**Above-elbow prosthetic arm with touch feedback**

**Who and why**
- For people with an above-elbow amputation whose nerves have been rerouted to the skin and muscle of the residual limb.
- Today's powered arms give them no feeling. They should feel touch and sense the hand closing.
- Used by a clinic's movement laboratory; five arms a year.

**Movement and loads**
- Lift 1 kg in the fingers; hold 22 kg hung at the wrist with the elbow locked.
- Elbow: at least 120° of bend, in 1.5 s with an empty hand.
- Upper-arm turn: at least 150°, set by the other hand, staying put with the 1 kg load.
- Wrist turn: at least 270°.
- Hand: fingertips open 80 mm, close within 0.6 s and pinch with 80 N.

**Feeling**
- Sense force at thumb, index and middle finger.
- Press two skin sites with 5 N through 10 mm.
- Vibrate one muscle site at 90 Hz, 0.8 mm peak to peak.

**Size and mass**
- At most 2.3 kg, 80 mm wide at the elbow, 440 mm from elbow axis to fingertips.

**Must fit**
- The wearer's limb shape, supplied by the clinic and held by suction.
- Four stock muscle electrodes, 27 × 18 × 9.5 mm.
- The clinic's 14.4 V, 1.15 Ah battery, 56 × 36 × 24 mm, 4 A at most: one hour at 12 W, quick to change.
- Reflective 9.5 mm markers for motion capture.

**Safety and environment**
- Holds its load when power fails; the wearer can still free elbow and grip.
- Indoor use, with sweat and dust; no immersion.
- Assessed to ISO 22523.

**Cost and making**
- A premium product: function before price.
- We have a general prosthetics workshop with plaster, laminating, welding, machining and printing, plus the usual outside suppliers of castings, sheet work, mouldings, gears, heat treatment, coatings and electronics.

# The design

**What the elbow must carry**

The finger pads lie 378 mm from the elbow axis, so 1 kg asks 9.81 × 0.378 = 3.7 N m. The forearm and hand add about 2.6 N m when level, making 6.3 N m. The locked case is harder: 216 N × 0.245 m = 53 N m at the wrist, or about 56 N m with the arm's own weight. I therefore size the motor for the first case and the brake, gear and structure for the second.

**Fitting the drive into 80 mm**

Motor, brake and gear in line would be simplest. The arm is 66 mm over its cheeks with only the gear and its belt pulley on the axis. Motor and brake would add 30 mm and save about 7 mm of belt drive, giving about 90 mm. That is too wide.

So the 32 mm brushless motor lies across the forearm, 61 mm from the elbow axis. A 3:1 toothed belt drives a size 14, 100:1 strain wave gear, about 303:1 in all. The belt earns its place twice: without it the motor would give only 0.030 × 101 × 0.65 = 2 N m. With it the joint has 5.9 N m rated at 113°/s, and 14 N m for short peaks near stall.

Three 3 mm dowels carry the locked torque from flexspline to outer strap: 56 / (3 × 0.00925) = 2 kN each. The strap is 3.4 mm of 7075 aluminium. At its neck and first window, bending reaches about 150 MPa even if it works alone.

**Holding without power, and letting go**

A brake on the joint would need 56 N m. On the motor, 56 × 0.65 / 303 = 0.12 N m is enough, because the gear's losses help. The spring-applied brake is set to slip at about 0.135 × 303 / 0.65 = 63 N m, below the gear's momentary limit of 70 N m. A flush button on the forearm pushes a rod against the brake's lever, so the elbow can be moved with a dead battery.

**A turntable that stays where it is put**

The other hand sets the upper-arm turn, so this joint needs no motor. A central clamping screw would stand in the harness's way and be shut inside the socket. Instead, two brass half bands wedge two flanges together from outside, leaving a 16 mm bore.

With 150 N in each screw, the 20° cones clamp the bronze washer with 2π × 150 / (2 tan 20°) = 1.3 kN. At a friction coefficient of 0.12, washer and cone give 7.6 N m. But the cones' friction also resists the closing bands: at worst the clamp is 2π × 150 / (2 tan 26.8°) = 0.93 kN, and the joint holds 5.5 N m. The level arm with 1 kg asks 6.5 N m here, as this axis lies 8 mm behind the elbow's. So the screws must be set by the joint's turning torque, at up to 210 N each. Disc springs keep the setting as the cones wear. A pin in a groove stops the turn at 90° each way, so the harness cannot wind up.

**A wrist that turns and slips**

A wire loop would have to wind through the whole turn, so a ten-way slip ring sits on the wrist axis. The gearmotor lies beside it and drives a 17:39 gear pair: 0.5 × 39/17 × 0.9 = 1.0 N m. The gear is gripped between greased clutch faces that slip at 1.7 N m, which limits the tooth force to 1.7 / 0.00975 = 174 N.

The spindle runs in two 6803 bearings. The 216 N load puts 216 × 24.7 / 14.4 = 370 N on the front one.

**One motor for the pinch**

Separate finger and thumb motors would allow more grips, but two 42 mm gearmotors end to end measure 84 mm and the palm is 76 mm wide. One two-speed motor therefore turns the finger shaft through a 14:44 gear pair, and a bronze link closes the thumb. High gear gives speed; low gear gives 3 × 44/14 × 0.95, just over 8.9 N m.

At half travel the finger's lever is 65 mm and the thumb's share equals about 25 mm more, so the pinch is about 100 N. The hardened 2.5 mm sector pin sees 8.9 / 0.006 = 1.5 kN in each shear plane, about 300 MPa.

Thumb, index and middle finger have 4.76 mm aluminium bones under rubber. Strain gauges on the bones read a force anywhere beyond them, where a small pad at the tip would miss contact beside it. Ring and little finger have short stubs and follow softly.

**Feeling through a suction socket**

Each touch unit uses a micro servo, a pinion of 6 mm pitch radius and a rack plunger with an 8 mm rounded end. It gives 0.035 / 0.006 = 5.8 N rated through 12 mm. A rolling diaphragm seals the opening without a sliding seal's drag.

The vibrator is a voice coil. Its moving parts weigh about 8 g, so 0.5 mm of amplitude at 90 Hz takes 0.008 × 565² × 0.0005 = 1.3 N of its 3 N. A slack diaphragm leaves the rest for the muscle. Screw holes for these units are blind, and the printed wall, which can be porous, is sealed by vapour smoothing before anything is fitted to it.

**Battery and wires**

The elbow is full of gear, so the battery sits under a snap door on the forearm. The arm board holds the total current to 4 A: enough for all three arm drives at rated torque, or any one at its peak.

The harness crosses the elbow as a flat ribbon in a rolling loop under the outer cover. The thumb's gauge has its own outside cable, with slack for turntable and wrist. A stop button cuts the drives and sets the brake.

**Making five a year**

Shells, covers and cases are sintered in PA12, which needs no tooling and lets each socket follow its wearer. Most load-bearing metal is milled or turned; hand plates, bones and link are cut from sheet and reamed. Bronze carries the hand's slow pivots.

The rubber digits and palm cover do need moulds. I accept that for grip and for a closed hand. The bones have through-holes that key the rubber.

**Building and servicing**

The gear and outer strap go onto the chassis first, then motor frame, belt, side plate and inner strap. Strap, axle and flexspline are reamed together for their dowels, and so is the hand's frame, so those sets stay together. The wrist is finished as a unit and held in the shell by three screws. The shell then slides over the frame. Three ball-ended screws hold the hand. The socket joins next, with the bands; battery and markers come last.

**Check against the brief**

- **Mass, 2.3 kg:** met by estimate at 2.05 kg, which leaves 0.25 kg for the larger gear, the grip release, the turntable's lock and any thicker shell wall asked for below; the first arm must be weighed with them all.
- **Size:** met. The elbow is about 70 mm wide over the taped cable, so the larger gear may add 10 mm at most, and elbow axis to fingertips is about 395 mm.
- **1 kg lift:** met for short lifts. The level arm needs 6.3 N m against 5.9 N m rated, so the brake must take long holds.
- **22 kg at the wrist:** missed for want of reserve: 63 N m of holding against 56 N m; to be proof-tested on each arm, and only for rare holds, as the gear's limit for repeated peaks is 36 N m. A reserve of 12%, or 7% with the brake at the low end of its 60 to 66 N m, is too thin for a load that can fall on a foot: before release, a larger gear must let the brake be set higher, and the parts round it must be worked out again. Above 16 N m of bending the turntable opens by about 0.1 mm, and the upper arm must hang or the load will turn it. A sideways lean of 8° is enough (56 × sin 8° = 7.8 N m). This hazard stays open until the turntable gets a positive lock, which the model lacks. Nor is the PA12 shell shown to carry 216 × (0.245 − 0.091) = 33 N m past the battery door: its stress and creep must be worked out, and its wall thickened if need be.
- **Elbow:** met by calculation, 135° in 1.2 s.
- **Upper-arm turn:** 180°, met. Holding 1 kg is missed at 150 N a screw if the cones' friction counts in full; set to turn at 7.6 N m, the joint has a margin of about 17%, to be tested greased and worn.
- **Wrist:** 360°, met by the drive; the outside cable prevents endless turning, and its slack at both ends, with the upper arm turned either way, is to be tested.
- **Hand:** opening about 100 mm, met. Closing takes 0.47 s at full speed; starting time is to be tested. Pinch is about 100 N at half travel, at the drive's short peak, and the backlock then holds it; to be tested at wide opening.
- **Force sensing:** fitted to all three digits; calibration to be tested.
- **Feedback:** touch is met by calculation, with 5.8 N through 12 mm; the servo's peak of 0.08 / 0.006 = 13 N covers the rack's friction. The vibrator's 0.8 mm isn't shown against a muscle: the stroke must be measured on a limb, and a stronger coil fitted if it falls short. What the wearer feels is to be tested.
- **Power failure:** missed for the grip. Brake and backlocks hold, and the elbow frees by button, but the grip must be prised open against its slip clutch, at an estimated 145 N. That is hard work with one hand and a weak spot, to be tested with wearers. Before the arm is released, the hand must get a lever or button that frees the fingers under full pinch. It has to uncouple them from the gearmotor's backlock while up to 3 N m act on the grip pinion; how it does so, and where it fits in the palm, must still be worked out. The model below doesn't yet have this release or the larger elbow gear: it still shows the size 14 gear and the parts that fit it.
- **Battery:** 14.4 × 1.15 / 12 = 1.4 h, met at the stated draw; the pack changes through a snap door without tools.
- **Fit:** electrodes, battery and markers have their places; the socket is drawn for a middling arm, and the clinic's measurements must replace its rows; suction is to be tested on each wearer.
- **Environment:** bearings are shielded, but the elbow is not watertight; sweat and dust are to be tested.
- **ISO 22523:** to be tested.
- **Cost:** not costed; rubber moulds for so few arms are the main doubt.



design.py (build123d, millimetres) builds the pieces and their assembly, and ends with product, the parts list, where each made piece names the folder of its shop programs. Its other words: bodies: what moves as one, the first standing still; joins: how the copies of a body hold; joints: a tree, each at 0 in the pose drawn; holds_by: the pair that keeps a setting, or hand, or load; stops: copies that meet at the end of a range; loops: pins that close a linkage; couples: gears, screws, belts and cables; followers: pushed along until they touch; cables: drawn only; order: each copy with the way it comes from, and how far; show: about six seconds of the product at work; stands: false if it is held, hung or bolted down; mounted: what a wall, door or bench holds; bends: pressed aside as the other moves; in_place: wound, tied or threaded where it sits; carries: the load of its use; yearly: how many are made in a year; spec: the ratings, loads, sizes and flows of such a product; turn: leaves its place by turning; drives: what moves each axis; tools: tool points with their payload; unit: two parts of one bought reducer or screw; tolerances: datums, sizes and fits that matter, by piece. Part 1 of 5:

FILE: design.py
"""Left above-elbow prosthesis with touch and movement feedback: socket, friction turntable, powered elbow, wrist rotator and pinch hand."""

import math
from bisect import bisect
from functools import cache
from itertools import accumulate, pairwise
from typing import NamedTuple

from build123d import *


X, Y, Z = Vector(1, 0, 0), Vector(0, 1, 0), Vector(0, 0, 1)
PITCHES = {1.6: 0.35, 2: 0.4, 2.5: 0.45, 3: 0.5, 4: 0.7, 10: 0.75}
CLEARANCES = {2: 2.4, 2.5: 2.9, 3: 3.4, 4: 4.5}
CSK = 2.24  # head of an ISO 10642 screw, in diameters
THROUGH, LEAD_IN = None, 0.4
PRESS, RING_PRESS, BUSH_PRESS = 0.02, 0.012, 0.04  # interference of dowels, outer rings and bushes; all but the dowels take retaining compound too
BUSH_PLAY = 0.07  # off a journal whose bush is not reamed again: pressing closes the bore by up to 0.026, which leaves it 0.044 or more


def polar(r, angle, centre=(0, 0)):
    return centre[0] + r * math.cos(math.radians(angle)), centre[1] + r * math.sin(math.radians(angle))


def circle_of(count, r, first=0, centre=(0, 0)):
    return [polar(r, first + k * 360 / count, centre) for k in range(count)]


class Hole(NamedTuple):
    """A hole from its mouth inward. thread, length: tapped so far; sink: countersink; counter: counterbore (d, depth)."""

    at: tuple
    along: Vector
    d: float
    depth: float
    thread: float = 0
    length: float = 0
    sink: float = 0
    counter: tuple = ()
    reamed: bool = False
    blind: bool = False


def tapped(at, along, m, length=THROUGH, wall=0):
    """A blind thread of that length, drilled three pitches deeper, or one through a wall."""
    return Hole(at, along, round(m - PITCHES[m], 2), wall or length + 3 * PITCHES[m], m, wall or length, blind=not wall)


def sunk(at, along, m, wall):
    return Hole(at, along, CLEARANCES[m], wall, sink=round(CSK * m, 2))


def reamed(at, along, d, depth, blind=False):
    return Hole(at, along, d, depth, reamed=True, blind=blind)


# ---------------------------------------------------------------- Skeleton and pose
ELBOW_HEIGHT, FOREARM_PITCH, FOREARM_ROLL = 111.8, 9.5, 37
FLEXION, ELBOW_TRAVEL = 44, 135
WRIST_TURN, TURNTABLE_SWING = -82, 90
FOREARM_LENGTH, WRIST_BACK, ARM_BACK = 245, 11, 8  # the wrist axis and the upper arm's axis lie behind the elbow axis
KNUCKLE, THUMB_PIVOT, THUMB_RISE = (74, -8), (49, 28), 30  # along the hand, toward the palm
GRIP_OPEN, GRIP_SHUT = -35, 35  # the tips open 100, and meet two degrees before the stop

# Forearm and hand: x toward the fingers, y outward (thumb side), z forward (palm). Upper arm: x forward, y outward, z up the arm.
FOREARM = Pos(0, 0, ELBOW_HEIGHT) * Rot(0, -FOREARM_PITCH, 0) * Rot(0, 0, 180) * Rot(FOREARM_ROLL, 0, 0)
UPPER = FOREARM * Rot(0, FLEXION - 90, 0)
TURN = UPPER * Pos(-ARM_BACK, 0, 0)
WRIST = FOREARM * Pos(FOREARM_LENGTH, 0, -WRIST_BACK)
HAND = WRIST * Rot(WRIST_TURN, 0, 0)
SIDEWAYS, OUTWARD, ENDWAYS = Rot(90, 0, 0), Rot(-90, 0, 0), Rot(0, 90, 0)  # lay a piece's z along -y, +y, +x
ALONG_HAND = Plane((0, 0, 0), x_dir=Y, z_dir=X).location  # x across the wrist, z along it

# ---------------------------------------------------------------- Skins
# x, y from and to, z from and to, fullness (2 is an ellipse), height of the widest line, swell of the thumb's ball
FOREARM_ROWS = [(5, -35, 35, -38, 9, 3.7, -12, 0), (30, -35, 35, -39, 8, 3.6, -12, 0), (60, -34, 34, -42, 9, 3.3, -13, 0), (90, -33, 33, -44, 13, 2.9, -14, 0),
                (120, -32, 32, -45, 15, 2.4, -14, 0), (150, -30, 30, -43, 15, 2.2, -14, 0), (185, -27, 27, -40, 13, 2.1, -13, 0), (212, -25, 25, -37, 13, 2, -12, 0),
                (223, -24.5, 24.5, -35.5, 13.5, 2, -11, 0), (231, -25, 25, -36, 14, 2, -11, 0), (238, -25, 25, -36, 14, 2, -11, 0), (244, -24, 24, -35, 13, 2, -11, 0)]
PALM_ROWS = [(14.3, -23, 23, -23, 23, 2, 0, 0), (22, -25, 26, -25, 20, 2.3, -2, 5), (30, -28, 31, -27, 16, 2.6, -6, 14), (38, -32, 36, -29, 12, 3.1, -10, 22), (46, -34, 39, -30, 10, 3.3, -11, 26),
             (54, -35, 41, -30, 10, 3.3, -11, 23), (62, -35, 41, -30, 10, 3.3, -10, 15), (70, -35, 41, -29.5, 10, 3.4, -9, 8), (78, -35, 41, -27, 11, 3.7, -8, 3), (85, -35, 41, -25, 11, 4.2, -8, 0)]
PALM_CREASE = [(71, 20), (86.5, -8), (70, -35), (90, -35), (90, 20)]  # palm and back are cut away for the fingers to swing
SWELL_AT, SWELL_SPREAD = 66, 33  # degrees round the palm
# along the digit from its pivot, toward the palm, thickness, width
FINGER_ROWS = [(7.2, 0, 19, 16), (15, -1, 18, 16), (27, 0, 17, 16), (39, 4, 17, 16), (51, 13, 15, 15), (61, 22, 13, 14), (68, 29, 12, 13)]
RING_ROWS = [(7.2, 0, 18, 16), (15, 2, 17, 16), (27, 9, 16, 16), (41, 22, 15, 15), (55, 36, 12, 13)]
LITTLE_ROWS = [(7.2, 0, 17, 15), (14, 2, 16, 15), (23, 8, 14, 14), (33, 18, 13, 13), (43, 28, 11, 11)]
THUMB_ROWS = [(3, 0, 21, 21), (14, 0, 20, 20), (28, 0, 20, 20), (40, 0, 19, 19), (52, 0, 16, 17), (65, -1, 13, 15)]
TIP_ROUND, ROOT_EASE, RING_POINTS = 8, 20, 24
SHELL_WALL, PALM_WALL, LIP_STRETCH, TAPE = 2, 2.4, 1, 0.3

# ---------------------------------------------------------------- Socket and turntable
BAND_D, BAND_LOW, BAND_HIGH, BAND_EDGE, BAND_SLIT, BAND_SPLIT = 64, 31.3, 9, 0.4, 1.2, 45
FLANGE_D, FLANGE_RIM, FLANK, VEE_D, NECK_D, LIP_D, PILOT_D, PILOT, HARNESS_BORE = 51, 1.8, 20, 51.8, 45.6, 46, 21, 1.8, 16
CHASSIS_TOP = 31
FRICTION_Z = BAND_LOW + BAND_HIGH / 2
flank = lambda d: FLANGE_RIM + (FLANGE_D - d) / 2 * math.tan(math.radians(FLANK))  # from the friction face to the cone at that diameter
# The flanges are hard anodised and greased, and run only on a bronze washer, a bronze bush and the brass band
THRUST_WASHER, PILOT_BORE, PILOT_PLAY = (42, 50.4, 0.76), 19, 0.16  # the play allows for the coat, and for the bush closing as it is pressed
THRUST_Z = [FRICTION_Z + side * THRUST_WASHER[2] / 2 for side in (-1, 1)]
# The band's vee bears on both cones and clears their rims. 150 N in each screw clamps the washer with 1.3 kN: the joint turns at 7.6 N m (31 N at the wrist; the arm with 1 kg asks 6),
# and stays shut up to 16 N m of bending, over the elbow's peak. Beyond that it gives 0.1 until the disc springs lie flat. They also keep the setting as the cones wear
BAND_SCREW_Y, BAND_SEAT, BAND_COUNTERBORE = 29, 6, 6.35
DISC_SPRING, SPRING_PACKS, SPRING_NEST, SPRING_STACK = (3.2, 6, 0.3), 6, 2, 4.1  # 4.5 high when free
BAND_HOLES = [Hole((BAND_SLIT / 2, BAND_SCREW_Y, 0), X, CLEARANCES[3], BAND_SEAT - BAND_SLIT / 2), tapped((BAND_SLIT / 2, -BAND_SCREW_Y, 0), X, 3, 6.6)]
# Turned pieces: diameter, place along the axis, chamfer
BAND = [(LIP_D, -BAND_HIGH / 2), (BAND_D, -BAND_HIGH / 2, BAND_EDGE), (BAND_D, BAND_HIGH / 2, BAND_EDGE), (LIP_D, BAND_HIGH / 2), (LIP_D, flank(LIP_D)), (VEE_D, flank(VEE_D)), (VEE_D, -flank(VEE_D)), (LIP_D, -flank(LIP_D))]
TURNTABLE = [(HARNESS_BORE, CHASSIS_TOP, 0.5), (NECK_D, CHASSIS_TOP, 0.3), (NECK_D, FRICTION_Z - flank(NECK_D)), (FLANGE_D, FRICTION_Z - FLANGE_RIM), (FLANGE_D, THRUST_Z[0], 0.3),
             (THRUST_WASHER[0] - 0.3, THRUST_Z[0]), (THRUST_WASHER[0] - 0.3, FRICTION_Z), (PILOT_D, FRICTION_Z, 0.3), (PILOT_D, FRICTION_Z - PILOT), (HARNESS_BORE, FRICTION_Z - PILOT)]
PILOT_BUSH = [(PILOT_BORE, 0), (PILOT_D + BUSH_PRESS, 0, 0.2), (PILOT_D + BUSH_PRESS, PILOT), (PILOT_BORE, PILOT)]
TURNTABLE_SCREWS = [(x, y) for x in (-12, 12) for y in (-10.5, 10.5)]
TURN_STOP_R, TURN_STOP_D, TURN_GROOVE, TURN_GROOVE_DEEP = 18.5, 4, 4.4, 3.6
TURN_GROOVE_ARC = [180 + way * (TURNTABLE_SWING - math.degrees((TURN_GROOVE - TURN_STOP_D) / 2 / TURN_STOP_R)) for way in (-1, 1)]
TURNTABLE_HOLES = [sunk((x, y, FRICTION_Z), -Z, 4, FRICTION_Z - CHASSIS_TOP) for x, y in TURNTABLE_SCREWS] + [reamed((-TURN_STOP_R, 0, FRICTION_Z), -Z, TURN_STOP_D - PRESS, FRICTION_Z - CHASSIS_TOP)]
SOCKET_FOOT, COLLAR_D, COLLAR_TOP, COLLAR_ROOM, COLLAR_FLOOR = BAND_LOW + BAND_HIGH + 0.4, 54, 60, 45, 43
SOCKET_COLLAR = [(HARNESS_BORE, FRICTION_Z - PILOT + 0.2), (PILOT_BORE - PILOT_PLAY, FRICTION_Z - PILOT + 0.2, 0.3), (PILOT_BORE - PILOT_PLAY, THRUST_Z[1]), (FLANGE_D, THRUST_Z[1], 0.3), (FLANGE_D, FRICTION_Z + FLANGE_RIM),
                 (NECK_D, FRICTION_Z + flank(NECK_D)), (NECK_D, SOCKET_FOOT), (COLLAR_D, SOCKET_FOOT), (COLLAR_D, COLLAR_TOP, 0.6), (COLLAR_ROOM, COLLAR_TOP, 0.3), (COLLAR_ROOM, COLLAR_FLOOR), (HARNESS_BORE, COLLAR_FLOOR, 0.5)]
COLLAR_SCREW_Z, COLLAR_SCREW_R, COLLAR_SCREW_ANGLES = 51, 30.1, range(28, 360, 72)
COLLAR_HOLES = [tapped((*polar(COLLAR_D / 2, a), COLLAR_SCREW_Z), Vector(*polar(-1, a)), 4, wall=(COLLAR_D - COLLAR_ROOM) / 2 + 0.2) for a in COLLAR_SCREW_ANGLES]
SOCKET_HOLES = [sunk((*polar(COLLAR_SCREW_R, a), COLLAR_SCREW_Z), Vector(*polar(-1, a)), 4, 4) for a in COLLAR_SCREW_ANGLES]
# Height, mean radius, and how much more the limb is deep than that; a middling arm, whose rows the fitter replaces by the wearer's
SOCKET_OUTSIDE = [(SOCKET_FOOT, 30, 0), (54, 30.5, 0), (61, 31.5, 0), (70, 34, 0), (84, 36, 0), (105, 39.5, 1), (135, 43, 3), (170, 45.5, 5), (210, 47, 5)]
SOCKET_WALL, SOCKET_CUP = 3, [(72, 4, 0), (73, 10, 0), (75, 16, 0), (79, 23, 0), (84, 28, 0), (93, 33.5, 0.3)]
SOCKET_INSIDE = SOCKET_CUP + [(z, r - SOCKET_WALL, oval) for z, r, oval in SOCKET_OUTSIDE if z > SOCKET_CUP[-1][0]]
SOCKET_VOID = [(0, COLLAR_TOP), (25, COLLAR_TOP), (28.5, 64), (30, 70), (28, 78), (17, 72), (0, 69)]  # radius, height; takes the harness
BRIM_Z, BRIM_RISE, BRIM_WINGS, BRIM_ROLL, FLARE_Z, FLARE = 192, 13, 8, 2.5, 165, 3  # low in the armpit, with wings before and behind the shoulder; flared, and rolled to that radius
# Places on the socket: degrees from the front toward the outside, height, and lift off the wall
TACTOR_SPOTS, VIBRATOR_SPOT, CASE_SPOT, VALVE_SPOT, HARNESS_SPOT = [(48, 151, 7), (88, 151, 7)], (-28, 148, 6), (140, 134, 6), (-109, 106, 3), (140, 66, 4)
ELECTRODE_SPOTS = [(a, z, 2) for a in (-72, -148) for z in (109, 153)]
DRIVE_BRIDGES, ELECTRODE_BRIDGES, LEAD_WINDOW = [(a, 124, 0) for a in (10, 45, 80)], [(a, 131, 0) for a in (250, 195)], (9.5, 3.2)  # they keep the leads on the wall
SOCKET_MARKER_SPOT, SOCKET_MARKER_R = (55, 52), 32
ELECTRODE, GROMMET, GROMMET_FLANGE, GROMMET_RIB, VALVE_D = (27, 18, 9.5), 1.5, 1, (0.7, 3), 14  # the contacts stand 1.5 into the skin, on the grommet's spring
STRAP_SPOTS, STRAP_WIDTH, STRAP_THICK, STRAP_CROWN, STRAP_PAD_R, STRAP_PAD_SCREWS, ADJUSTER_Z = [(0, 176), (180, 176)], 25, 1.5, 300, 59, (-6, 6), 222  # harness webbing

# ---------------------------------------------------------------- Tactors, vibrator, feedback case
PLUNGER_D, PLUNGER_TIP, PLUNGER_TAIL, PLUNGER_STROKE, PLUNGER_PIN_Z, TIP_RADIUS = 8, -10, 42, 12, 39, 3
BEAD_GROOVE_D, BEAD_GROOVE = 6.8, (5, 6.5)
PLUNGER = [(0, PLUNGER_TIP), (PLUNGER_D, PLUNGER_TIP), (PLUNGER_D, BEAD_GROOVE[0]), *((BEAD_GROOVE_D, z) for z in BEAD_GROOVE), (PLUNGER_D, BEAD_GROOVE[1]), (PLUNGER_D, PLUNGER_TAIL, 0.5), (0, PLUNGER_TAIL)]
PLUNGER_HOLE = reamed((0, PLUNGER_D / 2, PLUNGER_PIN_Z), -Y, 2 - PRESS, PLUNGER_D)
RACK_MODULE, TACTOR_TEETH, RACK_PITCH_X, RACK_GAPS, TACTOR_PINION_Z = 0.5, 24, 3.5, range(-2, 10), 20
TACTOR_PINION_X = RACK_PITCH_X + RACK_MODULE * TACTOR_TEETH / 2
TACTOR_BODY, TACTOR_FOOT, TACTOR_SCREWS = (-6, 18, 6.5, 43), (-14, 24.5, 8.5, 4), (-10.5, 21)  # x from, x to, half width, height
SERVO, SERVO_NOSE, SERVO_END, SERVO_TAB, SERVO_SCREWS, SERVO_SPLINE = (7.6, 15.5, 18.6), 3, 3.8, 1.2, (11.2, 39), 3.5
TACTOR_PINION = [(SERVO_SPLINE, -2, 0.2), (RACK_MODULE * (TACTOR_TEETH + 2), -2), (RACK_MODULE * (TACTOR_TEETH + 2), 2), (SERVO_SPLINE, 2, 0.2)]
# A rolling diaphragm keeps the suction and does not drag. Its fold points at the skin and is open to the outside air, which so presses its walls onto bore and plunger.
# One bead is clamped under the housing; the other is stretched into the plunger's groove, which rolls the fold back.
ROLL_D, ROLL_BEAD_D, ROLL_BEAD, ROLL_GLAND, ROLL_FOLD, FOOT_PILOT = 11.4, 14, 1.25, 1, -2.4, 6.1
COIL_D, COIL_FOOT, COIL_LONG, COIL_STROKE = 20, 8, 22, 0.5
VIBRATOR_TIP_D, VIBRATOR_TIP, VIBRATOR_SCREWS, VIBRATOR_BASE, COIL_CLAMP_X = 12, (-12, 5), (-18, 18), 4, (-8.5, 5)
DIAPHRAGM_D, DIAPHRAGM, BEAD_D, BEAD, GLAND_DEEP = 13, 0.2, 17, 2, 1.6  # a slack sheath over the tip, as a sliding seal would stall the coil
VIBRATOR_TIP_PROFILE = [(0, VIBRATOR_TIP[0]), (VIBRATOR_TIP_D, VIBRATOR_TIP[0]), (VIBRATOR_TIP_D, VIBRATOR_TIP[1], 0.5), (0, VIBRATOR_TIP[1])]
VIBRATOR_TIP_HOLE = tapped((0, 0, VIBRATOR_TIP[1]), -Z, 3, 7)
CASE, CASE_WALL, CASE_BOARD_Z, LID = (78, 44, 17), 2, 6, 2
CASE_SCREWS, LID_SCREWS, STOP_BUTTON_X = [(-18, 0), (14, 0)], [(x, y) for x in (-35.5, 35.5) for y in (-18.5, 18.5)], -29
RELIEF_X, RELIEF_TOP, RELIEF_LUG = 44, 9, (48.5, 16)  # the lug that harness and outside cable are clamped to
FEEDBACK_BOARD, FEEDBACK_BOARD_X, FEEDBACK_HOLES, BOARD = (54, 39), 5, [(-23.5, -9), (-23.5, 9), (23.5, -16), (23.5, 16)], 1.6
# Board sockets: ways, series, middle of the mouth on the board, the way that it faces. Empty ways give tactors and thumb their own sizes, so that their leads and the electrodes' cannot be swapped
FEEDBACK_SOCKETS = {"harness": (6, "SH", (27, 6), 0), "thumb": (5, "SH", (27, -5), 0), "stop": (2, "SH", (-27, 0), 180),
                    "electrode 1": (3, "SH", (2, 19.5), 90), "electrode 2": (3, "SH", (-6, 19.5), 90), "electrode 3": (3, "SH", (10, 19.5), 90), "electrode 4": (3, "SH", (-14, 19.5), 90),
                    "tactor 1": (4, "SH", (-1.5, -19.5), -90), "tactor 2": (4, "SH", (-11.5, -19.5), -90), "vibrator": (2, "SH", (9, -19.5), -90)}
# Name, pitch, width over the outer pins, depth, height, and how far the plug stands out
SERIES = {"SH": ("JST SH", 1, 3, 4.3, 2.9, 2.5), "PH": ("JST PH", 2, 3.9, 7.6, 4.8, 2.5), "MF": ("Molex Micro-Fit 3.0 (5 A)", 3, 6.65, 9.9, 4.4, 7.7)}
SOCKET_INSET, SOCKET_PEG = 0.8, (3, 4.6)  # the Micro-Fit's peg: diameter, and how far behind the mouth

# ---------------------------------------------------------------- Elbow
HOUSING_HALF, BARREL_R, BARREL_BACK, BARREL_EDGE, COVER_INSIDE = 25, 32.5, 2.5, 4, 23.1
COVER_TOP, COVER_TOP_R, COVER_BROW, COVER_FLARE, COVER_SEAM, COVER_EYE = 30.9, 31, 27, 0.6, -15, 21.6
BELT_SLOT, BELT_SLOT_ARC, HARNESS_Y, HARNESS_Z = (-19, -11), (-131, 64), 3, 27
COVER_SCREWS = [(-28.8, 6), (-9, 23.2)]
# Size 14 strain wave gear set
SPLINE_D, SPLINE_Y, SPLINE_SCREWS, CUP_D, CUP_Y, CUP_BOSS, CUP_PILOT = 50, (-8, -2), circle_of(8, 22, 22.5), 35.6, 15.5, 2.4, 11
CUP_SCREWS, WAVE_BORE, WAVE_SCREWS, WAVE_RATIO = circle_of(6, 8.5), 14, circle_of(3, 9.5), 100
CUP_DOWELS, CUP_DOWEL = circle_of(3, 9.25, 30), (3, 20)  # they take the locked elbow's 56 N m from flexspline to strap, 2 kN each
GEAR_LID_Y, GEAR_LID_SEAT, GEAR_LID_SCREWS, SLEEVE_D, FELT = -10.8, -9.3, circle_of(4, 22), 24, (29, 1.5)  # the lid keeps the grease in
# Chassis and side plate
CHASSIS_R, CHASSIS_BACK = 27.6, [(0, 0), (-19, -19), (-32, -6), (-32.5, 16), (-24, CHASSIS_TOP), (9, CHASSIS_TOP), (16, 20)]
CHASSIS_RIM, CHASSIS_WAIST, CHASSIS_BLOCK, CHASSIS_BOSS_R, CUP_ROOM, CHASSIS_CORNER = -5, 9, 15.5, 21.3, 38.4, 3.3
BRIDGE_Y, BRIDGE_R, BRIDGE_ARC, CHANNEL, CHANNEL_Z = -19.3, 25.3, (72, 190), 7, 24.5
MAIN_BEARING, MAIN_Y, MAIN_LIP_D, MAIN_LEAD_IN = (25, 37, 7), 17, 34.5, 0.5
SIDE_BEARING, SIDE_BOSS_D, SIDE_BOSS_Y = (8, 16, 5), 21, -25.2
MAIN_SEAT, SIDE_SEAT = MAIN_BEARING[1] - RING_PRESS, SIDE_BEARING[1]  # the main bearing locates the axle; the side bearing floats in an H7 bore
SIDE_SCREWS, SIDE_DOWELS, DOWEL_D = [(-28.4, -0.5), (-26, 18), (-16, 26)], [(-28.4, 12), (-5, 27.4)], 2.5
ELBOW_STOP_R, ELBOW_STOP_HALF = (15.5, 20.5), 18  # the lug on the inner strap: radii, degrees
CHASSIS_INNER_HOLES = ([tapped((x, SPLINE_Y[1], z), Y, 3, 7) for x, z in SPLINE_SCREWS] + [tapped((x, BRIDGE_Y, z), Y, 2.5, 5.5) for x, z in SIDE_SCREWS]
                       + [reamed((x, BRIDGE_Y, z), Y, DOWEL_D - PRESS, 5.2, blind=True) for x, z in SIDE_DOWELS])
# The harness crosses the elbow under the outer cover, as a high-flex ribbon in a rolling loop: from a clamp it lies round the chassis' boss, turns back along the cover's wall,
# and is folded and taped onto a guide that reaches in from the outer strap. The bend rolls from -150 degrees (straight) to -71 (bent), at a radius of 3 or more
RIBBON, RIBBON_WIDE, RIBBON_Y, RIBBON_BEND = 0.5, 3.8, 13, -124
RIBBON_CLAMP_AT, RIBBON_CLAMP_R, RIBBON_CLAMP = 45, 25, (7.6, 6)
GUIDE_AT, GUIDE_R, GUIDE_WIDE, GUIDE_FOOT, GUIDE_SCREW_R, GUIDE_HOLE_D, GUIDE_SLOT_R, GUIDE_SLOT_PAST = -27.5, (22.6, 24.2), 6.4, 2, 17, 8, 25.3, 11
GUIDE_SLOT_ARC = GUIDE_AT - 90 - GUIDE_SLOT_PAST, GUIDE_AT - 90 + ELBOW_TRAVEL + GUIDE_SLOT_PAST  # the cheek covers this slot
RIBBON_CLAMP_HOLE = sunk((RIBBON_CLAMP_R, CHASSIS_WAIST + RIBBON_CLAMP[1], 0), -Y, 2.5, RIBBON_CLAMP[1])
CHASSIS_OUTER_HOLES = [tapped((x, y, z), -Y, 2.5, 5) for spots, y in ((COVER_SCREWS, COVER_INSIDE), ([polar(RIBBON_CLAMP_R, RIBBON_CLAMP_AT)], CHASSIS_WAIST)) for x, z in spots]
CHASSIS_TOP_HOLES = [tapped((x - ARM_BACK, y, CHASSIS_TOP), -Z, 4, wall=7.5) if x > 0 > y else tapped((x - ARM_BACK, y, CHASSIS_TOP), -Z, 4, 6.5) for x, y in TURNTABLE_SCREWS]
SIDE_PLATE = COVER_INSIDE + BRIDGE_Y
SIDE_SUNK_HOLES = [sunk((x, -COVER_INSIDE, z), Y, 2.5, SIDE_PLATE) for x, z in SIDE_SCREWS]
SIDE_INNER_HOLES = [reamed((x, BRIDGE_Y, z), -Y, DOWEL_D + PRESS, SIDE_PLATE) for x, z in SIDE_DOWELS] + [tapped((x, BRIDGE_Y, z), -Y, 2.5, wall=SIDE_PLATE) for x, z in COVER_SCREWS]
# Axle and input sleeve
STRAP_Y, STRAP = 25.6, 3.4
MAIN_OUT, SLEEVE_Y, INPUT_BEARING, AXLE_END, AXLE_PILOT_D = MAIN_Y + MAIN_BEARING[2], (-18.5, 0.5), (8, 12, 3.5), -26.6, 10
AXLE = [(0, AXLE_END), (8, AXLE_END, 0.4), (8, SLEEVE_Y[1]), (9.2, SLEEVE_Y[1]), (9.2, 7.5), (CUP_PILOT - 0.02, 7.5, 0.4), (CUP_PILOT - 0.02, CUP_Y), (28, CUP_Y, 0.3), (28, MAIN_Y),
        (MAIN_BEARING[0], MAIN_Y), (MAIN_BEARING[0], MAIN_OUT, 0.4), (AXLE_PILOT_D - 0.02, MAIN_OUT), (AXLE_PILOT_D - 0.02, 28.6, 0.4), (0, 28.6)]
AXLE_HOLES = [Hole((x, MAIN_OUT, z), -Y, 4.3, MAIN_OUT - CUP_Y) for x, z in CUP_SCREWS]
STRAP_DOWEL_HOLES, AXLE_DOWEL_HOLES, CUP_DOWEL_HOLES = ([reamed((x, top, z), -Y, CUP_DOWEL[0] - PRESS, top - under) for x, z in CUP_DOWELS]
                                                        for top, under in pairwise((STRAP_Y + STRAP, MAIN_OUT, CUP_Y, CUP_Y - CUP_BOSS)))  # one pass through all three
AXLE_END_HOLE = tapped((0, AXLE_END, 0), Y, 3, 7.5)
CLAMP_RING_Y = (CUP_Y - CUP_BOSS - 5, CUP_Y - CUP_BOSS)
CLAMP_RING = [(CUP_PILOT, CLAMP_RING_Y[0], 0.3), (24, CLAMP_RING_Y[0], 0.3), (24, CLAMP_RING_Y[1], 0.3), (CUP_PILOT, CLAMP_RING_Y[1], 0.3)]
CLAMP_RING_HOLES = [tapped((x, CLAMP_RING_Y[1], z), -Y, 4, wall=5) for x, z in CUP_SCREWS] + [Hole((x, CLAMP_RING_Y[1], z), -Y, CUP_DOWEL[0] + 0.1, 5) for x, z in CUP_DOWELS]
PULLEY_Y, BELT_PITCH, BELT_WIDTH, BELT_BACK, PULLEY_TEETH, BELT_CENTRES, MOTOR_DROP = (-18.6, -11.3), 2, 6, 0.63, (48, 16), 61.1, 13  # GT2 belt, 188 long
INPUT_SEAT, SLEEVE_BORE, SPACER_BORE, SPACER_D, SPACER_Y = INPUT_BEARING[1] - RING_PRESS, 11, 8.1, 9.2, (SLEEVE_Y[0] + INPUT_BEARING[2], SLEEVE_Y[1] - INPUT_BEARING[2])
INPUT_SLEEVE = [(INPUT_SEAT, SLEEVE_Y[0], 0.3), (WAVE_BORE - 0.02, SLEEVE_Y[0], 0.3), (WAVE_BORE - 0.02, PULLEY_Y[1]), (SLEEVE_D, PULLEY_Y[1], 0.3), (SLEEVE_D, SPLINE_Y[0], 0.3),
                (WAVE_BORE - 0.02, SPLINE_Y[0]), (WAVE_BORE - 0.02, SLEEVE_Y[1], 0.3), (INPUT_SEAT, SLEEVE_Y[1], 0.3),
                (INPUT_SEAT, SPACER_Y[1]), (SLEEVE_BORE, SPACER_Y[1]), (SLEEVE_BORE, SPACER_Y[0]), (INPUT_SEAT, SPACER_Y[0])]
SPACER, SHIM = ([(SPACER_BORE, y0), (SPACER_D, y0), (SPACER_D, y1), (SPACER_BORE, y1)] for y0, y1 in (SPACER_Y, (BRIDGE_Y, SLEEVE_Y[0])))
SLEEVE_HOLES = [Hole((x, PULLEY_Y[1], z), Y, 2.7, SPLINE_Y[0] - PULLEY_Y[1]) for x, z in WAVE_SCREWS]
MOTOR_AT, MOTOR_D, MOTOR_Y, MOTOR_SHAFT, MOTOR_PILOT, BRAKE_LONG = polar(BELT_CENTRES, -MOTOR_DROP), 32, (-6, 11), 4, 10, 12
MOTOR_SCREWS, BRAKE_SCREWS = circle_of(3, 11), circle_of(3, 13, 60)
ENCODER_R, ENCODER_AT, ENCODER_HEAD_D, ENCODER_LEAD = 12.5, 75, 7, (32, -20)
GUARD_Y, GUARD_WALL, GUARD_RING_R, GUARD_ROOM, GUARD_FACE_R, GUARD_HUB_D, GUARD_HUB_Y = (-18.7, -11.4), 1.2, 23.6, (16.5, 8.2), 35.2, 15.8, -23.5
GUARD_SCREWS, GUARD_EAR, GUARD_SHELF = [(70, -3.5), (69, -23.5)], 5, (41.5, 50, 1.7, 24)  # the shelf shuts the crook: x from and to, z, y to

# ---------------------------------------------------------------- Forearm
CHEEK_R, CHEEK_Y, CHEEK_INSIDE, CHEEK_EDGE, CHEEK_NECK, CROOK_X = 26, 33.2, 31.4, 1.2, [(23.5, 11), (30, -2), (20, -6)], 48
STRAP_R, STRAP_Z, STRAP_NECK, STRAP_WINDOWS, STRAP_WINDOW_D, AXLE_SEAT_Y = 20, (-25, 0), 24, (38, 52, 66), 9, AXLE_END - 0.6
BULKHEAD_X, BULKHEAD_WEB, BULKHEAD_BLOCK, BULKHEAD_Z, MOTOR_WALL, MOTOR_WALL_X = (80, 91), 6, 16, (-26.5, 1.5), 3.5, 42.5
STRAP_MIDDLE, BOLT_X = sum(STRAP_Z) / 2, 86.5
STRAP_SCREWS, TRAY_SCREWS = [(BOLT_X, STRAP_MIDDLE + z) for z in (-8, 8)], (-4, -13)
STRAP_HOLES = {side: [sunk((x, side * (STRAP_Y + STRAP), z), -side * Y, 3, STRAP) for x, z in STRAP_SCREWS] for side in (1, -1)}
at_guide = lambda r: (polar(r, GUIDE_AT)[0], STRAP_Y, polar(r, GUIDE_AT)[1])
OUTER_STRAP_HOLES = ([Hole((x, MAIN_OUT, z), Y, 4.3, STRAP_Y + STRAP - MAIN_OUT) for x, z in CUP_SCREWS] + [reamed((0, MAIN_OUT, 0), Y, AXLE_PILOT_D, STRAP_Y + STRAP - MAIN_OUT)]
                     + [Hole((BOLT_X, STRAP_Y, STRAP_MIDDLE), Y, CLEARANCES[3], STRAP), Hole(at_guide(GUIDE_R[1]), Y, GUIDE_HOLE_D, STRAP), tapped(at_guide(GUIDE_SCREW_R), Y, 2.5, wall=STRAP)])
GUIDE_HOLE = sunk((GUIDE_SCREW_R, STRAP_Y + STRAP + GUIDE_FOOT, 0), -Y, 2.5, GUIDE_FOOT)
ENCODER_SPOT, SIDE_BEARING_OUT = polar(ENCODER_R, ENCODER_AT), BRIDGE_Y - SIDE_BEARING[2]
ENCODER_LEAD_HOLE = Hole((ENCODER_LEAD[0], -STRAP_Y - STRAP, ENCODER_LEAD[1]), Y, 4.2, STRAP, sink=5.6)
INNER_STRAP_HOLES = [Hole((0, AXLE_SEAT_Y, 0), -Y, CLEARANCES[3], STRAP_Y + STRAP + AXLE_SEAT_Y),
                     Hole((ENCODER_SPOT[0], -STRAP_Y, ENCODER_SPOT[1]), -Y, ENCODER_HEAD_D, STRAP), Hole((BOLT_X, -STRAP_Y, STRAP_MIDDLE), -Y, CLEARANCES[3], STRAP)]
GUARD_HOLES = [Hole((x, MOTOR_Y[0] - MOTOR_WALL - GUARD_EAR, z), Y, CLEARANCES[2.5], GUARD_EAR) for x, z in GUARD_SCREWS]
BELT_TAKE_UP = (-3.5, 1)  # the motor slides so far in its slots, to take the belt on and to tension it
MOTOR_SLOTS = [(MOTOR_AT[0] + x, MOTOR_AT[1] + z, wide) for (x, z), wide in (((0, 0), MOTOR_PILOT + 0.1), *((spot, CLEARANCES[3]) for spot in MOTOR_SCREWS))]
# Hand release. A button, flush in the forearm's inner side, pushes a rod against the brake's sprung lever; the elbow can be moved without current until it is let go
RELEASE_AT, RELEASE_TRAVEL, RELEASE_ROD, RELEASE_ROD_Y, RELEASE_COLLAR = (STRAP_WINDOWS[0], STRAP_MIDDLE), 2, 4.4, (-27, 16), (6.4, 3)
RELEASE_HEAD, RELEASE_NECK_D, BRAKE_LEVER, BRAKE_SWING, BRAKE_PIVOT_D, BRAKE_RING = (13, 2), 7, (1.2, 3), 10, 2, (18, 1.5)
RELEASE_FACE, BRAKE_PIVOT_Y = -STRAP_Y - STRAP - RELEASE_TRAVEL - RELEASE_HEAD[1], RELEASE_ROD_Y[1] + BRAKE_LEVER[1] / 2
RELEASE_HOLE = Hole((0, RELEASE_FACE, 0), Y, 2.4, RELEASE_ROD_Y[0] - RELEASE_FACE, counter=(4.6, 2))
HARNESS_CLIP, HARNESS_CLIP_REACH, HARNESS_CLIP_WALL = (82.7, 20, BULKHEAD_Z[0]), 6.5, 0.8
BRACKET_HOLES = ([tapped((x, side * STRAP_Y, z), -side * Y, 3, 6) for side in (1, -1) for x, z in (*STRAP_SCREWS, (BOLT_X, STRAP_MIDDLE))]
                 + [Hole((BULKHEAD_X[1], 1, z), -X, 3.2, BULKHEAD_WEB) for z in TRAY_SCREWS] + [tapped(HARNESS_CLIP, Z, 2.5, 6.5)]
                 + [tapped((x, MOTOR_Y[0] - MOTOR_WALL, z), Y, 2.5, wall=MOTOR_WALL) for x, z in GUARD_SCREWS])
BATTERY, BATTERY_AT, BATTERY_KEY = (56, 36, 24), (127.8, 0, -17), 7  # one cut corner lets the pack in one way only
CONTACT_Y, CONTACT_D, CONTACT_FREE, CONTACT_STROKE = (-5, 0, 5), 3, 8.2, 2
CONTACT_LONG = CONTACT_FREE - CONTACT_STROKE / 2  # the pack, against its stop, presses the pins in by half their stroke
TRAY_X, TRAY_HALF, TRAY_WALL, TRAY_TOP, TRAY_SIDE = (91, 161), 20, 1.7, 1.5, -8
BATTERY_END, CONTACT_Z, DOOR_X = BATTERY_AT[0] + BATTERY[0] / 2, BATTERY_AT[2] + 6, sum(TRAY_X) / 2
DOOR, HOOK, HOOK_Y, HOOK_Z, BARB, BARB_RAMP = (69, 38), (1.6, 8), 11, -2, 1.2, 50
DOOR_PAD, DOOR_PAD_X, DOOR_PAD_SQUEEZE = (4, 14, 3), (BATTERY_AT[0] - 18, BATTERY_AT[0] + 18), 0.8
ARM_BOARD, ARM_BOARD_AT, ARM_BOARD_HOLES = (70, 42), (127, 0, -26), [(x, y) for x in (-21, 21) for y in (-17.5, 17.5)]
ARM_SOCKETS = {"motor": (3, "MF", (-35, -0.8), 180), "sensors": (10, "SH", (-35, 13), 180), "harness": (6, "SH", (-35, -13), 180),
               "battery": (5, "PH", (35, 11), 0), "hand": (10, "SH", (35, -2.5), 0), "wrist": (7, "SH", (35, -14.9), 0)}
SWITCH_AT, SWITCH_CUTOUT, SWITCH_REBATE, SWITCH_BOSS, SWITCH_PANEL = (176, -29.5, -13), (19.2, 12.9), (22.6, 14.6), (26.6, 19), 1.8

# ---------------------------------------------------------------- Wrist, from its face
WRIST_BAND_D, WRIST_BAND = 46, (0.6, 14)
WRIST_COLLAR_D, WRIST_COLLAR_BACK, WRIST_STEP_D, WRIST_STEP, WRIST_BEARING = 45, -21, 41, 1.5, (17, 26, 5)
# The spindle's land stands out behind the rear 6803 bearing, so the clutch plate seats on the land's end alone, and the clutch's force stays in the spindle.
# A wave washer between plate and inner ring takes up the bearings' widths and their end play; the inner rings slide on the greased land
WRIST_LAND, WRIST_LAND_D, WRIST_STACK_BAND = (-20.5, -0.5), WRIST_BEARING[0] - 0.01, 0.05  # the band, plus or minus, holds for the land and for the collar's shoulder
WRIST_WASHER, WRIST_WASHER_FREE, WRIST_WASHER_SET = (17.2, 21, 0.4), 1.3, 0.6
WRIST_BEARINGS = WRIST_LAND[0] + WRIST_WASHER_SET, WRIST_LAND[1] - WRIST_BEARING[2]
WRIST_WAIST, WRIST_WAIST_D, WRIST_SEAT = (-14, -6), 31, WRIST_BEARING[1] - RING_PRESS
WRIST_COLLAR = [(WRIST_SEAT, WRIST_COLLAR_BACK, 0.3), (WRIST_STEP_D - 0.03, WRIST_COLLAR_BACK, 0.3), (WRIST_STEP_D - 0.03, WRIST_COLLAR_BACK + WRIST_STEP), (WRIST_COLLAR_D, WRIST_COLLAR_BACK + WRIST_STEP, 0.5),
                (WRIST_COLLAR_D, WRIST_WAIST[0]), *((WRIST_WAIST_D, x) for x in WRIST_WAIST), (WRIST_COLLAR_D, WRIST_WAIST[1]), (WRIST_COLLAR_D, -1), (47.5, -1), (47.5, 0, 0.3), (WRIST_SEAT, 0, 0.3),
                (WRIST_SEAT, WRIST_BEARINGS[1]), (24, WRIST_BEARINGS[1]), (24, WRIST_BEARINGS[0] + WRIST_BEARING[2]), (WRIST_SEAT, WRIST_BEARINGS[0] + WRIST_BEARING[2])]
WRIST_MODULE, WRIST_TEETH, WRIST_PLATE_BACK, WRIST_FLOOR, WRIST_PLATE_D = 0.5, (39, 17), -33.5, -30.5, 44
WRIST_CENTRES, WRIST_SCREWS = WRIST_MODULE * sum(WRIST_TEETH) / 2, circle_of(3, 17.8, 60)
HOME_AT, HOME_SWITCH, MAGNET = polar(17.8, 85), (3, 6), (3, 1)  # the magnet lies in the spindle, so home is found again after the clutch has slipped
home_hole = lambda x0, x1: Hole((x1, *HOME_AT), -X, HOME_SWITCH[0] + 0.1, x1 - x0)  # the sensor passes with its lead on
WRIST_LOCK_X, WRIST_LOCK_R, WRIST_LOCK_ANGLES = -16.7, 24.7, (105, 160, 215)  # the screws that keep the wrist unit in the shell
WRIST_COLLAR_HOLES = ([tapped((WRIST_COLLAR_BACK, y, z), X, 2.5, wall=7) for y, z in WRIST_SCREWS]
                      + [tapped((WRIST_LOCK_X, *polar(WRIST_COLLAR_D / 2, a)), Vector(0, *polar(-1, a)), 2.5, 6.5) for a in WRIST_LOCK_ANGLES] + [home_hole(WRIST_COLLAR_BACK, 0)])
CUFF = [(WRIST_COLLAR_D, -20), (48, -20), (51.4, -17), (51.4, -3), (48.6, -1), (WRIST_COLLAR_D, -1)]
CUFF_HOLES = [sunk((FOREARM_LENGTH + WRIST_LOCK_X, *polar(WRIST_LOCK_R, a, (0, -WRIST_BACK))), Vector(0, *polar(-1, a)), 2.5, 3) for a in WRIST_LOCK_ANGLES]
WRIST_MOTOR, WRIST_MOTOR_PILOT, WRIST_MOTOR_SCREWS, SLIP_RING_D, GEAR_ROOM_D, PINION_ROOM = (16, 50), 7, (-5.8, 5.8), 10, 24, 18.6
SLIP_RING_SCREWS, SLIP_RING_EAR = (-8.6, 8.6), 1
WRIST_JOURNAL, WRIST_BUSH_LONG, WRIST_BRIDGE_X, WRIST_BRIDGE_BORE, WRIST_DOWEL = 5, 1.8, -24.8, 21, polar(16.5, 120)  # the pinion runs in a bush and a bridge
WRIST_PLATE_RIM = WRIST_COLLAR_BACK + WRIST_STEP - 0.2
WRIST_PLATE = [(SLIP_RING_D, WRIST_PLATE_BACK), (WRIST_PLATE_D, WRIST_PLATE_BACK, 0.5), (WRIST_PLATE_D, WRIST_PLATE_RIM, 0.2), (WRIST_STEP_D, WRIST_PLATE_RIM, 0.3), (WRIST_STEP_D, WRIST_BRIDGE_X),
               (GEAR_ROOM_D, WRIST_BRIDGE_X), (GEAR_ROOM_D, WRIST_FLOOR), (SLIP_RING_D, WRIST_FLOOR)]
WRIST_WEB, WRIST_BRIDGE_THICK = WRIST_FLOOR - WRIST_PLATE_BACK, WRIST_COLLAR_BACK - WRIST_BRIDGE_X
WRIST_PLATE_HOLES = ([Hole((WRIST_BRIDGE_X, y, z), -X, CLEARANCES[2.5], WRIST_BRIDGE_X - WRIST_PLATE_BACK) for y, z in WRIST_SCREWS]
                     + [reamed((WRIST_FLOOR, WRIST_CENTRES, 0), -X, WRIST_MOTOR_PILOT, WRIST_WEB), home_hole(WRIST_PLATE_BACK, WRIST_BRIDGE_X)])
WRIST_DOWEL_HOLE = reamed((WRIST_BRIDGE_X, *WRIST_DOWEL), -X, 2 - PRESS, 4, blind=True)
WRIST_MOTOR_HOLES = [sunk((WRIST_FLOOR, WRIST_CENTRES, z), -X, 2, WRIST_WEB) for z in WRIST_MOTOR_SCREWS]
WRIST_BACK_HOLES = [tapped((WRIST_PLATE_BACK, 0, z), X, 2, wall=WRIST_WEB) for z in SLIP_RING_SCREWS]
WRIST_BRIDGE = [(WRIST_BRIDGE_BORE, WRIST_BRIDGE_X), (WRIST_STEP_D - 0.03, WRIST_BRIDGE_X, 0.3), (WRIST_STEP_D - 0.03, WRIST_COLLAR_BACK), (WRIST_BRIDGE_BORE, WRIST_COLLAR_BACK)]
WRIST_BRIDGE_HOLES = ([Hole((WRIST_COLLAR_BACK, y, z), -X, CLEARANCES[2.5], WRIST_BRIDGE_THICK) for y, z in WRIST_SCREWS]
                      + [reamed((WRIST_COLLAR_BACK, *spot), -X, d, WRIST_BRIDGE_THICK) for spot, d in (((WRIST_CENTRES, 0), WRIST_JOURNAL), (WRIST_DOWEL, 2 + PRESS))]
                      + [home_hole(WRIST_BRIDGE_X, WRIST_COLLAR_BACK)])
WRIST_BUSH = [(WRIST_JOURNAL, 0), (WRIST_MOTOR_PILOT + BUSH_PRESS, 0, 0.2), (WRIST_MOTOR_PILOT + BUSH_PRESS, WRIST_BUSH_LONG), (WRIST_JOURNAL, WRIST_BUSH_LONG)]
WIRE_BORE, CUP_BORE, CUP_FLOOR, LOCK_X, LOCK_ANGLES, DRIVE_PIN_R = 8, 34, 4, 9, (20, 140, 260), 13.5
COAX_BACK, COAX_FLANGE, COAX_SCREWS = -6, CUP_FLOOR + 1, (-6.5, 6.5)
WRIST_GEAR_X, WRIST_GEAR_WIDE, SLIP_ROTOR_D, SLIP_ROTOR_END, ROTOR_RING, ROTOR_RING_SEAT, WRIST_SHAFT, WRIST_SHAFT_FLAT = -30, 5, 5.5, -15.5, 1.5, -18.5, 3, 1.1
# Slip clutch. The gear lies greased between a plate and a washer that turn with the spindle's flats, and the nut sets a disc spring to about 1 kN on them.
# It slips at 1.7 N m, just over the drive's peak, which leaves 175 N on a tooth (180 MPa) and 0.74 N m on the gearmotor
CLUTCH_D, CLUTCH_FLATS, CLUTCH_SHEET, CLUTCH_WASHER_D, CLUTCH_HUB_D, CLUTCH_NUT = 10, (7.9, 8), 0.91, 15, 18, (14, 3)  # across flats: spindle, plates
CLUTCH_SPRING, CLUTCH_SET = (10.2, 20, 1.1), 1.32  # DIN 2093 A 20, 1.55 high when free
CLUTCH_PLATE_X, CLUTCH_ROOM = [WRIST_LAND[0] - CLUTCH_SHEET - k * (CLUTCH_SET + CLUTCH_SHEET) for k in (0, 1)], CLUTCH_NUT[1] + CLUTCH_SHEET

SPINDLE = [(SLIP_ROTOR_D, WRIST_GEAR_X, 0.3), (CLUTCH_D - 0.03, WRIST_GEAR_X, 0.4), (CLUTCH_D - 0.03, WRIST_LAND[0]), (WRIST_LAND_D, WRIST_LAND[0], 0.4), (WRIST_LAND_D, WRIST_LAND[1]), (19.6, WRIST_LAND[1]), (19.6, WRIST_BAND[0]),
           (WRIST_BAND_D, WRIST_BAND[0], 0.6), (WRIST_BAND_D, WRIST_BAND[1], 0.6), (CUP_BORE, WRIST_BAND[1], 0.6), (CUP_BORE, CUP_FLOOR), (WIRE_BORE, CUP_FLOOR, 0.3),
           (WIRE_BORE, ROTOR_RING_SEAT), (SLIP_ROTOR_D, ROTOR_RING_SEAT)]
BRACKET_SCREW_ANGLES, BRACKET_SCREW_X = (62, 80), 7
SPINDLE_HOLES = ([Hole((WRIST_BAND[0], *HOME_AT), X, MAGNET[0] + 0.1, MAGNET[1], blind=True)] + [tapped((CUP_FLOOR, y, 0), -X, 2, 3.7) for y in COAX_SCREWS]
                 + [reamed((CUP_FLOOR, 0, -DRIVE_PIN_R), -X, 3 - PRESS, CUP_FLOOR - WRIST_BAND[0])]
                 + [tapped((x, *polar(WRIST_BAND_D / 2, a)), Vector(0, *polar(-1, a)), m, wall=6.3) for x, m, angles in ((LOCK_X, 4, LOCK_ANGLES), (BRACKET_SCREW_X, 2.5, BRACKET_SCREW_ANGLES)) for a in angles])
# Gears are drawn along their own z, from the back of the teeth
WRIST_GEAR_HUB, WRIST_GEAR_D, WRIST_BUSH_X = CLUTCH_PLATE_X[1] - WRIST_GEAR_X, WRIST_MODULE * (WRIST_TEETH[0] + 2), WRIST_GEAR_X - 0.1 - WRIST_BUSH_LONG
WRIST_GEAR = [(CLUTCH_WASHER_D + 0.5, 0), (WRIST_GEAR_D, 0), (WRIST_GEAR_D, WRIST_GEAR_WIDE), (CLUTCH_HUB_D, WRIST_GEAR_WIDE), (CLUTCH_HUB_D, WRIST_GEAR_HUB), (CLUTCH_D, WRIST_GEAR_HUB),
              (CLUTCH_D, CLUTCH_ROOM), (CLUTCH_WASHER_D + 0.5, CLUTCH_ROOM)]
WRIST_PINION_ENDS, WRIST_PINION_DRILL = (-1.8, 8), 2.2
WRIST_PINION = [(WRIST_PINION_DRILL, WRIST_PINION_ENDS[0]), (WRIST_JOURNAL - BUSH_PLAY, WRIST_PINION_ENDS[0], 0.2), (WRIST_JOURNAL - BUSH_PLAY, 0), (WRIST_MODULE * (WRIST_TEETH[1] + 2), 0),
                (WRIST_MODULE * (WRIST_TEETH[1] + 2), WRIST_GEAR_WIDE), (WRIST_JOURNAL - 0.03, WRIST_GEAR_WIDE), (WRIST_JOURNAL - 0.03, WRIST_PINION_ENDS[1], 0.2), (WRIST_PINION_DRILL, WRIST_PINION_ENDS[1])]

# ---------------------------------------------------------------- Hand
PLUG_FACE, PLUG_END, PLUG_BLOCK, LIP_SEAT_D, LIP_END, LOCK_GROOVE, LOCK_BALL, PLUG_ROOM_END = 20, 30, (29, 24), 38, 17.5, (2, 31), 2.5, 14
# The coaxial plug's pins are soldered into the hand board on the bench. Motor, angle sensor and gauges plug into its edges, which lie open between the plates until the palm cover goes on
HAND_BOARD, HAND_BOARD_AT, HAND_BOARD_HOLES, HAND_BOARD_BOSS = (28, 24), (PLUG_END + 1.5, 0, -3), [(-10.7, 1.5), (10.7, 1.5)], 5.5
HAND_SOCKETS = {"angle": (3, "SH", (-4, 12), 90), "middle": (3, "SH", (3, 12), 90), "index": (3, "SH", (10, 12), 90), "motor": (4, "SH", (-2, -12), -90)}
HAND_PLUG = [(20, CUP_FLOOR), (CUP_BORE - 0.06, CUP_FLOOR, 0.8), (CUP_BORE - 0.06, LOCK_X - LOCK_GROOVE[0] / 2), (LOCK_GROOVE[1], LOCK_X - LOCK_GROOVE[0] / 2), (LOCK_GROOVE[1], LOCK_X + LOCK_GROOVE[0] / 2),
             (CUP_BORE - 0.06, LOCK_X + LOCK_GROOVE[0] / 2), (CUP_BORE - 0.06, 14.3), (LIP_SEAT_D, 14.3), (LIP_SEAT_D, LIP_END), (41, LIP_END), (41, PLUG_FACE, 0.8), (38, PLUG_FACE), (38, HAND_BOARD_AT[0]),
             (WIRE_BORE, HAND_BOARD_AT[0], 2), (WIRE_BORE, PLUG_ROOM_END), (20, PLUG_ROOM_END)]
HAND_PLATE, BONE, LINK = 3.42, 4.76, 3.04  # stock sheet
PLATE_Y, PLATE_SCREWS, NOSE_R, PLATE_FOOT = PLUG_BLOCK[0] / 2, [(25, -6.5), (25, 6.5)], 6.5, 11
HAND_PLUG_HOLES = [tapped((x, side * PLATE_Y, z), -side * Y, 3, 6) for side in (1, -1) for x, z in PLATE_SCREWS] + [Hole((CUP_FLOOR, 0, -DRIVE_PIN_R), X, 3.1, 3.2, blind=True)]
BOSS_HOLES = [tapped((HAND_BOARD_AT[0], y, HAND_BOARD_AT[2] + z), -X, 2.5, 5.2) for y, z in HAND_BOARD_HOLES]
GRIP_MODULE, GRIP_TEETH, GRIP_SHIFT, SECTOR_TEETH = 0.8, (44, 14), 0.3, (16.5, 27.5)
MESH_ANGLE = 22.5 * 360 / GRIP_TEETH[0]
HAND_MOTOR_AT, HAND_MOTOR, HAND_MOTOR_PILOT, HAND_MOTOR_SHAFT = polar(GRIP_MODULE * sum(GRIP_TEETH) / 2, MESH_ANGLE, KNUCKLE), (22, 42), 10, 5
HAND_MOTOR_SCREWS = circle_of(3, 8.5, 60, HAND_MOTOR_AT)
DIGIT_Y, THUMB_Y = {"index": 29.5, "middle": 11.5, "ring": -6.5, "little": -23.5}, 21
SHAFT_D, SHAFT_Y, BUSH_FLANGE = 6, (-27, 33), 0.5
PINION_BEARING, THUMB_STUD_D, THUMB_SPIGOT, THUMB_SEAT, THUMB_HUB_R, THUMB_BUSH_LONG, THUMB_PLAY = (8, 16, 5), 8, 5.5, 10, 7.5, 10, 0.15
FINGER_BUSH_SIZE, PINION_BUSH_SIZE = (6.03, 8, 10, 4.5), (PINION_BEARING[0], HAND_MOTOR_PILOT, 11.2, 2.3)  # bore, outside, flange, length
FINGER_BUSH, PINION_BUSH = ([(bore, BUSH_FLANGE, 0.2), (flange, BUSH_FLANGE), (flange, 0), (d + BUSH_PRESS, 0), (d + BUSH_PRESS, BUSH_FLANGE - long, 0.3), (bore, BUSH_FLANGE - long, 0.2)]
                            for bore, d, flange, long in (FINGER_BUSH_SIZE, PINION_BUSH_SIZE))
THUMB_BUSH = [(THUMB_STUD_D, 0, 0.2), (THUMB_SEAT + BUSH_PRESS, 0), (THUMB_SEAT + BUSH_PRESS, -THUMB_BUSH_LONG, 0.3), (THUMB_STUD_D, -THUMB_BUSH_LONG, 0.2)]
# The middle finger's tail meets a pin at each end of its travel; the same two pins dowel the plates together.
TAIL, STOP_PIN, STOP_PIN_R = (8.5, 3), (4, 36), 9.5
STOP_PINS = [polar(STOP_PIN_R, 180 + end + math.copysign(math.degrees(math.asin((TAIL[1] + STOP_PIN[0] / 2) / STOP_PIN_R)), end), KNUCKLE) for end in (GRIP_OPEN, GRIP_SHUT)]
ANGLE_SENSOR_D, ANGLE_ROTOR_D, ANGLE_SENSOR_Y, ANGLE_SCREW = 13, 8, (-13.8, -11), (KNUCKLE[0] - 8.6, KNUCKLE[1])
# The grip pinion runs in a bush in the drive plate and a ball bearing in a bridge, which stands on an arc round it.
PLATE_FACE, PINION_SEAT = PLATE_Y + HAND_PLATE, PINION_BEARING[1] - RING_PRESS
PINION_BRIDGE_Y, PINION_HOUSING_R, PINION_FOOT_R, PINION_FOOT, PINION_SCREW_ANGLES, PINION_DOWEL_ANGLES = (24.2, 29.2), 10.2, 13.5, 6.8, (130, 203), (165, 232)
PINION_SCREWS, PINION_DOWELS = ([polar(PINION_FOOT_R, a, HAND_MOTOR_AT) for a in angles] for angles in (PINION_SCREW_ANGLES, PINION_DOWEL_ANGLES))
PINION_SCREW_HOLES = [sunk((x, PINION_BRIDGE_Y[1], z), -Y, 2.5, PINION_BRIDGE_Y[1] - PLATE_FACE) for x, z in PINION_SCREWS]
PINION_DOWEL_HOLES, PLATE_DOWEL_HOLES = ([reamed((x, top, z), -Y, DOWEL_D - PRESS, top - under) for x, z in PINION_DOWELS] for top, under in pairwise((PINION_BRIDGE_Y[1], PLATE_FACE, PLATE_Y)))
SECTOR_ARM, THUMB_ARM, SECTOR_PIN_WAY = (10, 110), (16, -100), 250  # radius, degrees
# The link's pins are greased shoulder rivets of soft stainless steel. The hardest pinch puts 510 N on them: 150 MPa of bending in the shank, and 38 MPa on the bronze
PIN_D, PIN_RUN_D, PIN_RIVET_D, PIN_HEAD, PIN_BOSS_R, RIVET_BOSS_R = 4, 4.5, 5.2, (6, 0.8), 3.6, 4.8
SECTOR_PIN, THUMB_PIN = polar(*SECTOR_ARM, KNUCKLE), polar(*THUMB_ARM, THUMB_PIVOT)
LINK_LONG, LINK_GAP = math.dist(SECTOR_PIN, THUMB_PIN), 0.3
PLATE_HOLES = {side: [sunk((x, side * PLATE_FACE, z), -side * Y, 3, HAND_PLATE) for x, z in PLATE_SCREWS]
               + [reamed((KNUCKLE[0], side * PLATE_FACE, KNUCKLE[1]), -side * Y, FINGER_BUSH_SIZE[1], HAND_PLATE)] for side in (1, -1)}
STOP_PIN_HOLES = {side: [reamed((x, side * PLATE_Y + (side > 0) * HAND_PLATE, z), -Y, STOP_PIN[0] - PRESS, HAND_PLATE) for x, z in STOP_PINS] for side in (1, -1)}
SIDE_PLATE_HOLES = PLATE_HOLES[-1] + [tapped((ANGLE_SCREW[0], -PLATE_FACE, ANGLE_SCREW[1]), Y, 2, wall=HAND_PLATE)]
DRIVE_PLATE_HOLES = (PLATE_HOLES[1] + [reamed((x, PLATE_FACE, z), -Y, d, HAND_PLATE) for spots, d in (([THUMB_PIVOT], THUMB_SPIGOT), ([HAND_MOTOR_AT], HAND_MOTOR_PILOT)) for x, z in spots]
                     + [Hole((ANGLE_SCREW[0], PLATE_FACE, ANGLE_SCREW[1]), -Y, 4.2, HAND_PLATE)]  # for the driver of the angle sensor's screw
                     + [tapped((x, PLATE_FACE, z), -Y, 2.5, wall=HAND_PLATE) for x, z in PINION_SCREWS] + [sunk((x, PLATE_FACE, z), -Y, 2.5, HAND_PLATE) for x, z in HAND_MOTOR_SCREWS])
FINGER_SHAFT = [(0, -SHAFT_Y[1]), (SHAFT_D - 0.03, -SHAFT_Y[1], 0.5), (SHAFT_D - 0.03, -SHAFT_Y[0], 0.5), (0, -SHAFT_Y[0])]
SHAFT_HOLES = [reamed((0, SHAFT_D / 2, -y), -Y, 2, SHAFT_D) for y in DIGIT_Y.values()] + [reamed((*polar(SHAFT_D / 2, SECTOR_PIN_WAY), -THUMB_Y), Vector(*polar(-1, SECTOR_PIN_WAY)), DOWEL_D, SHAFT_D)]
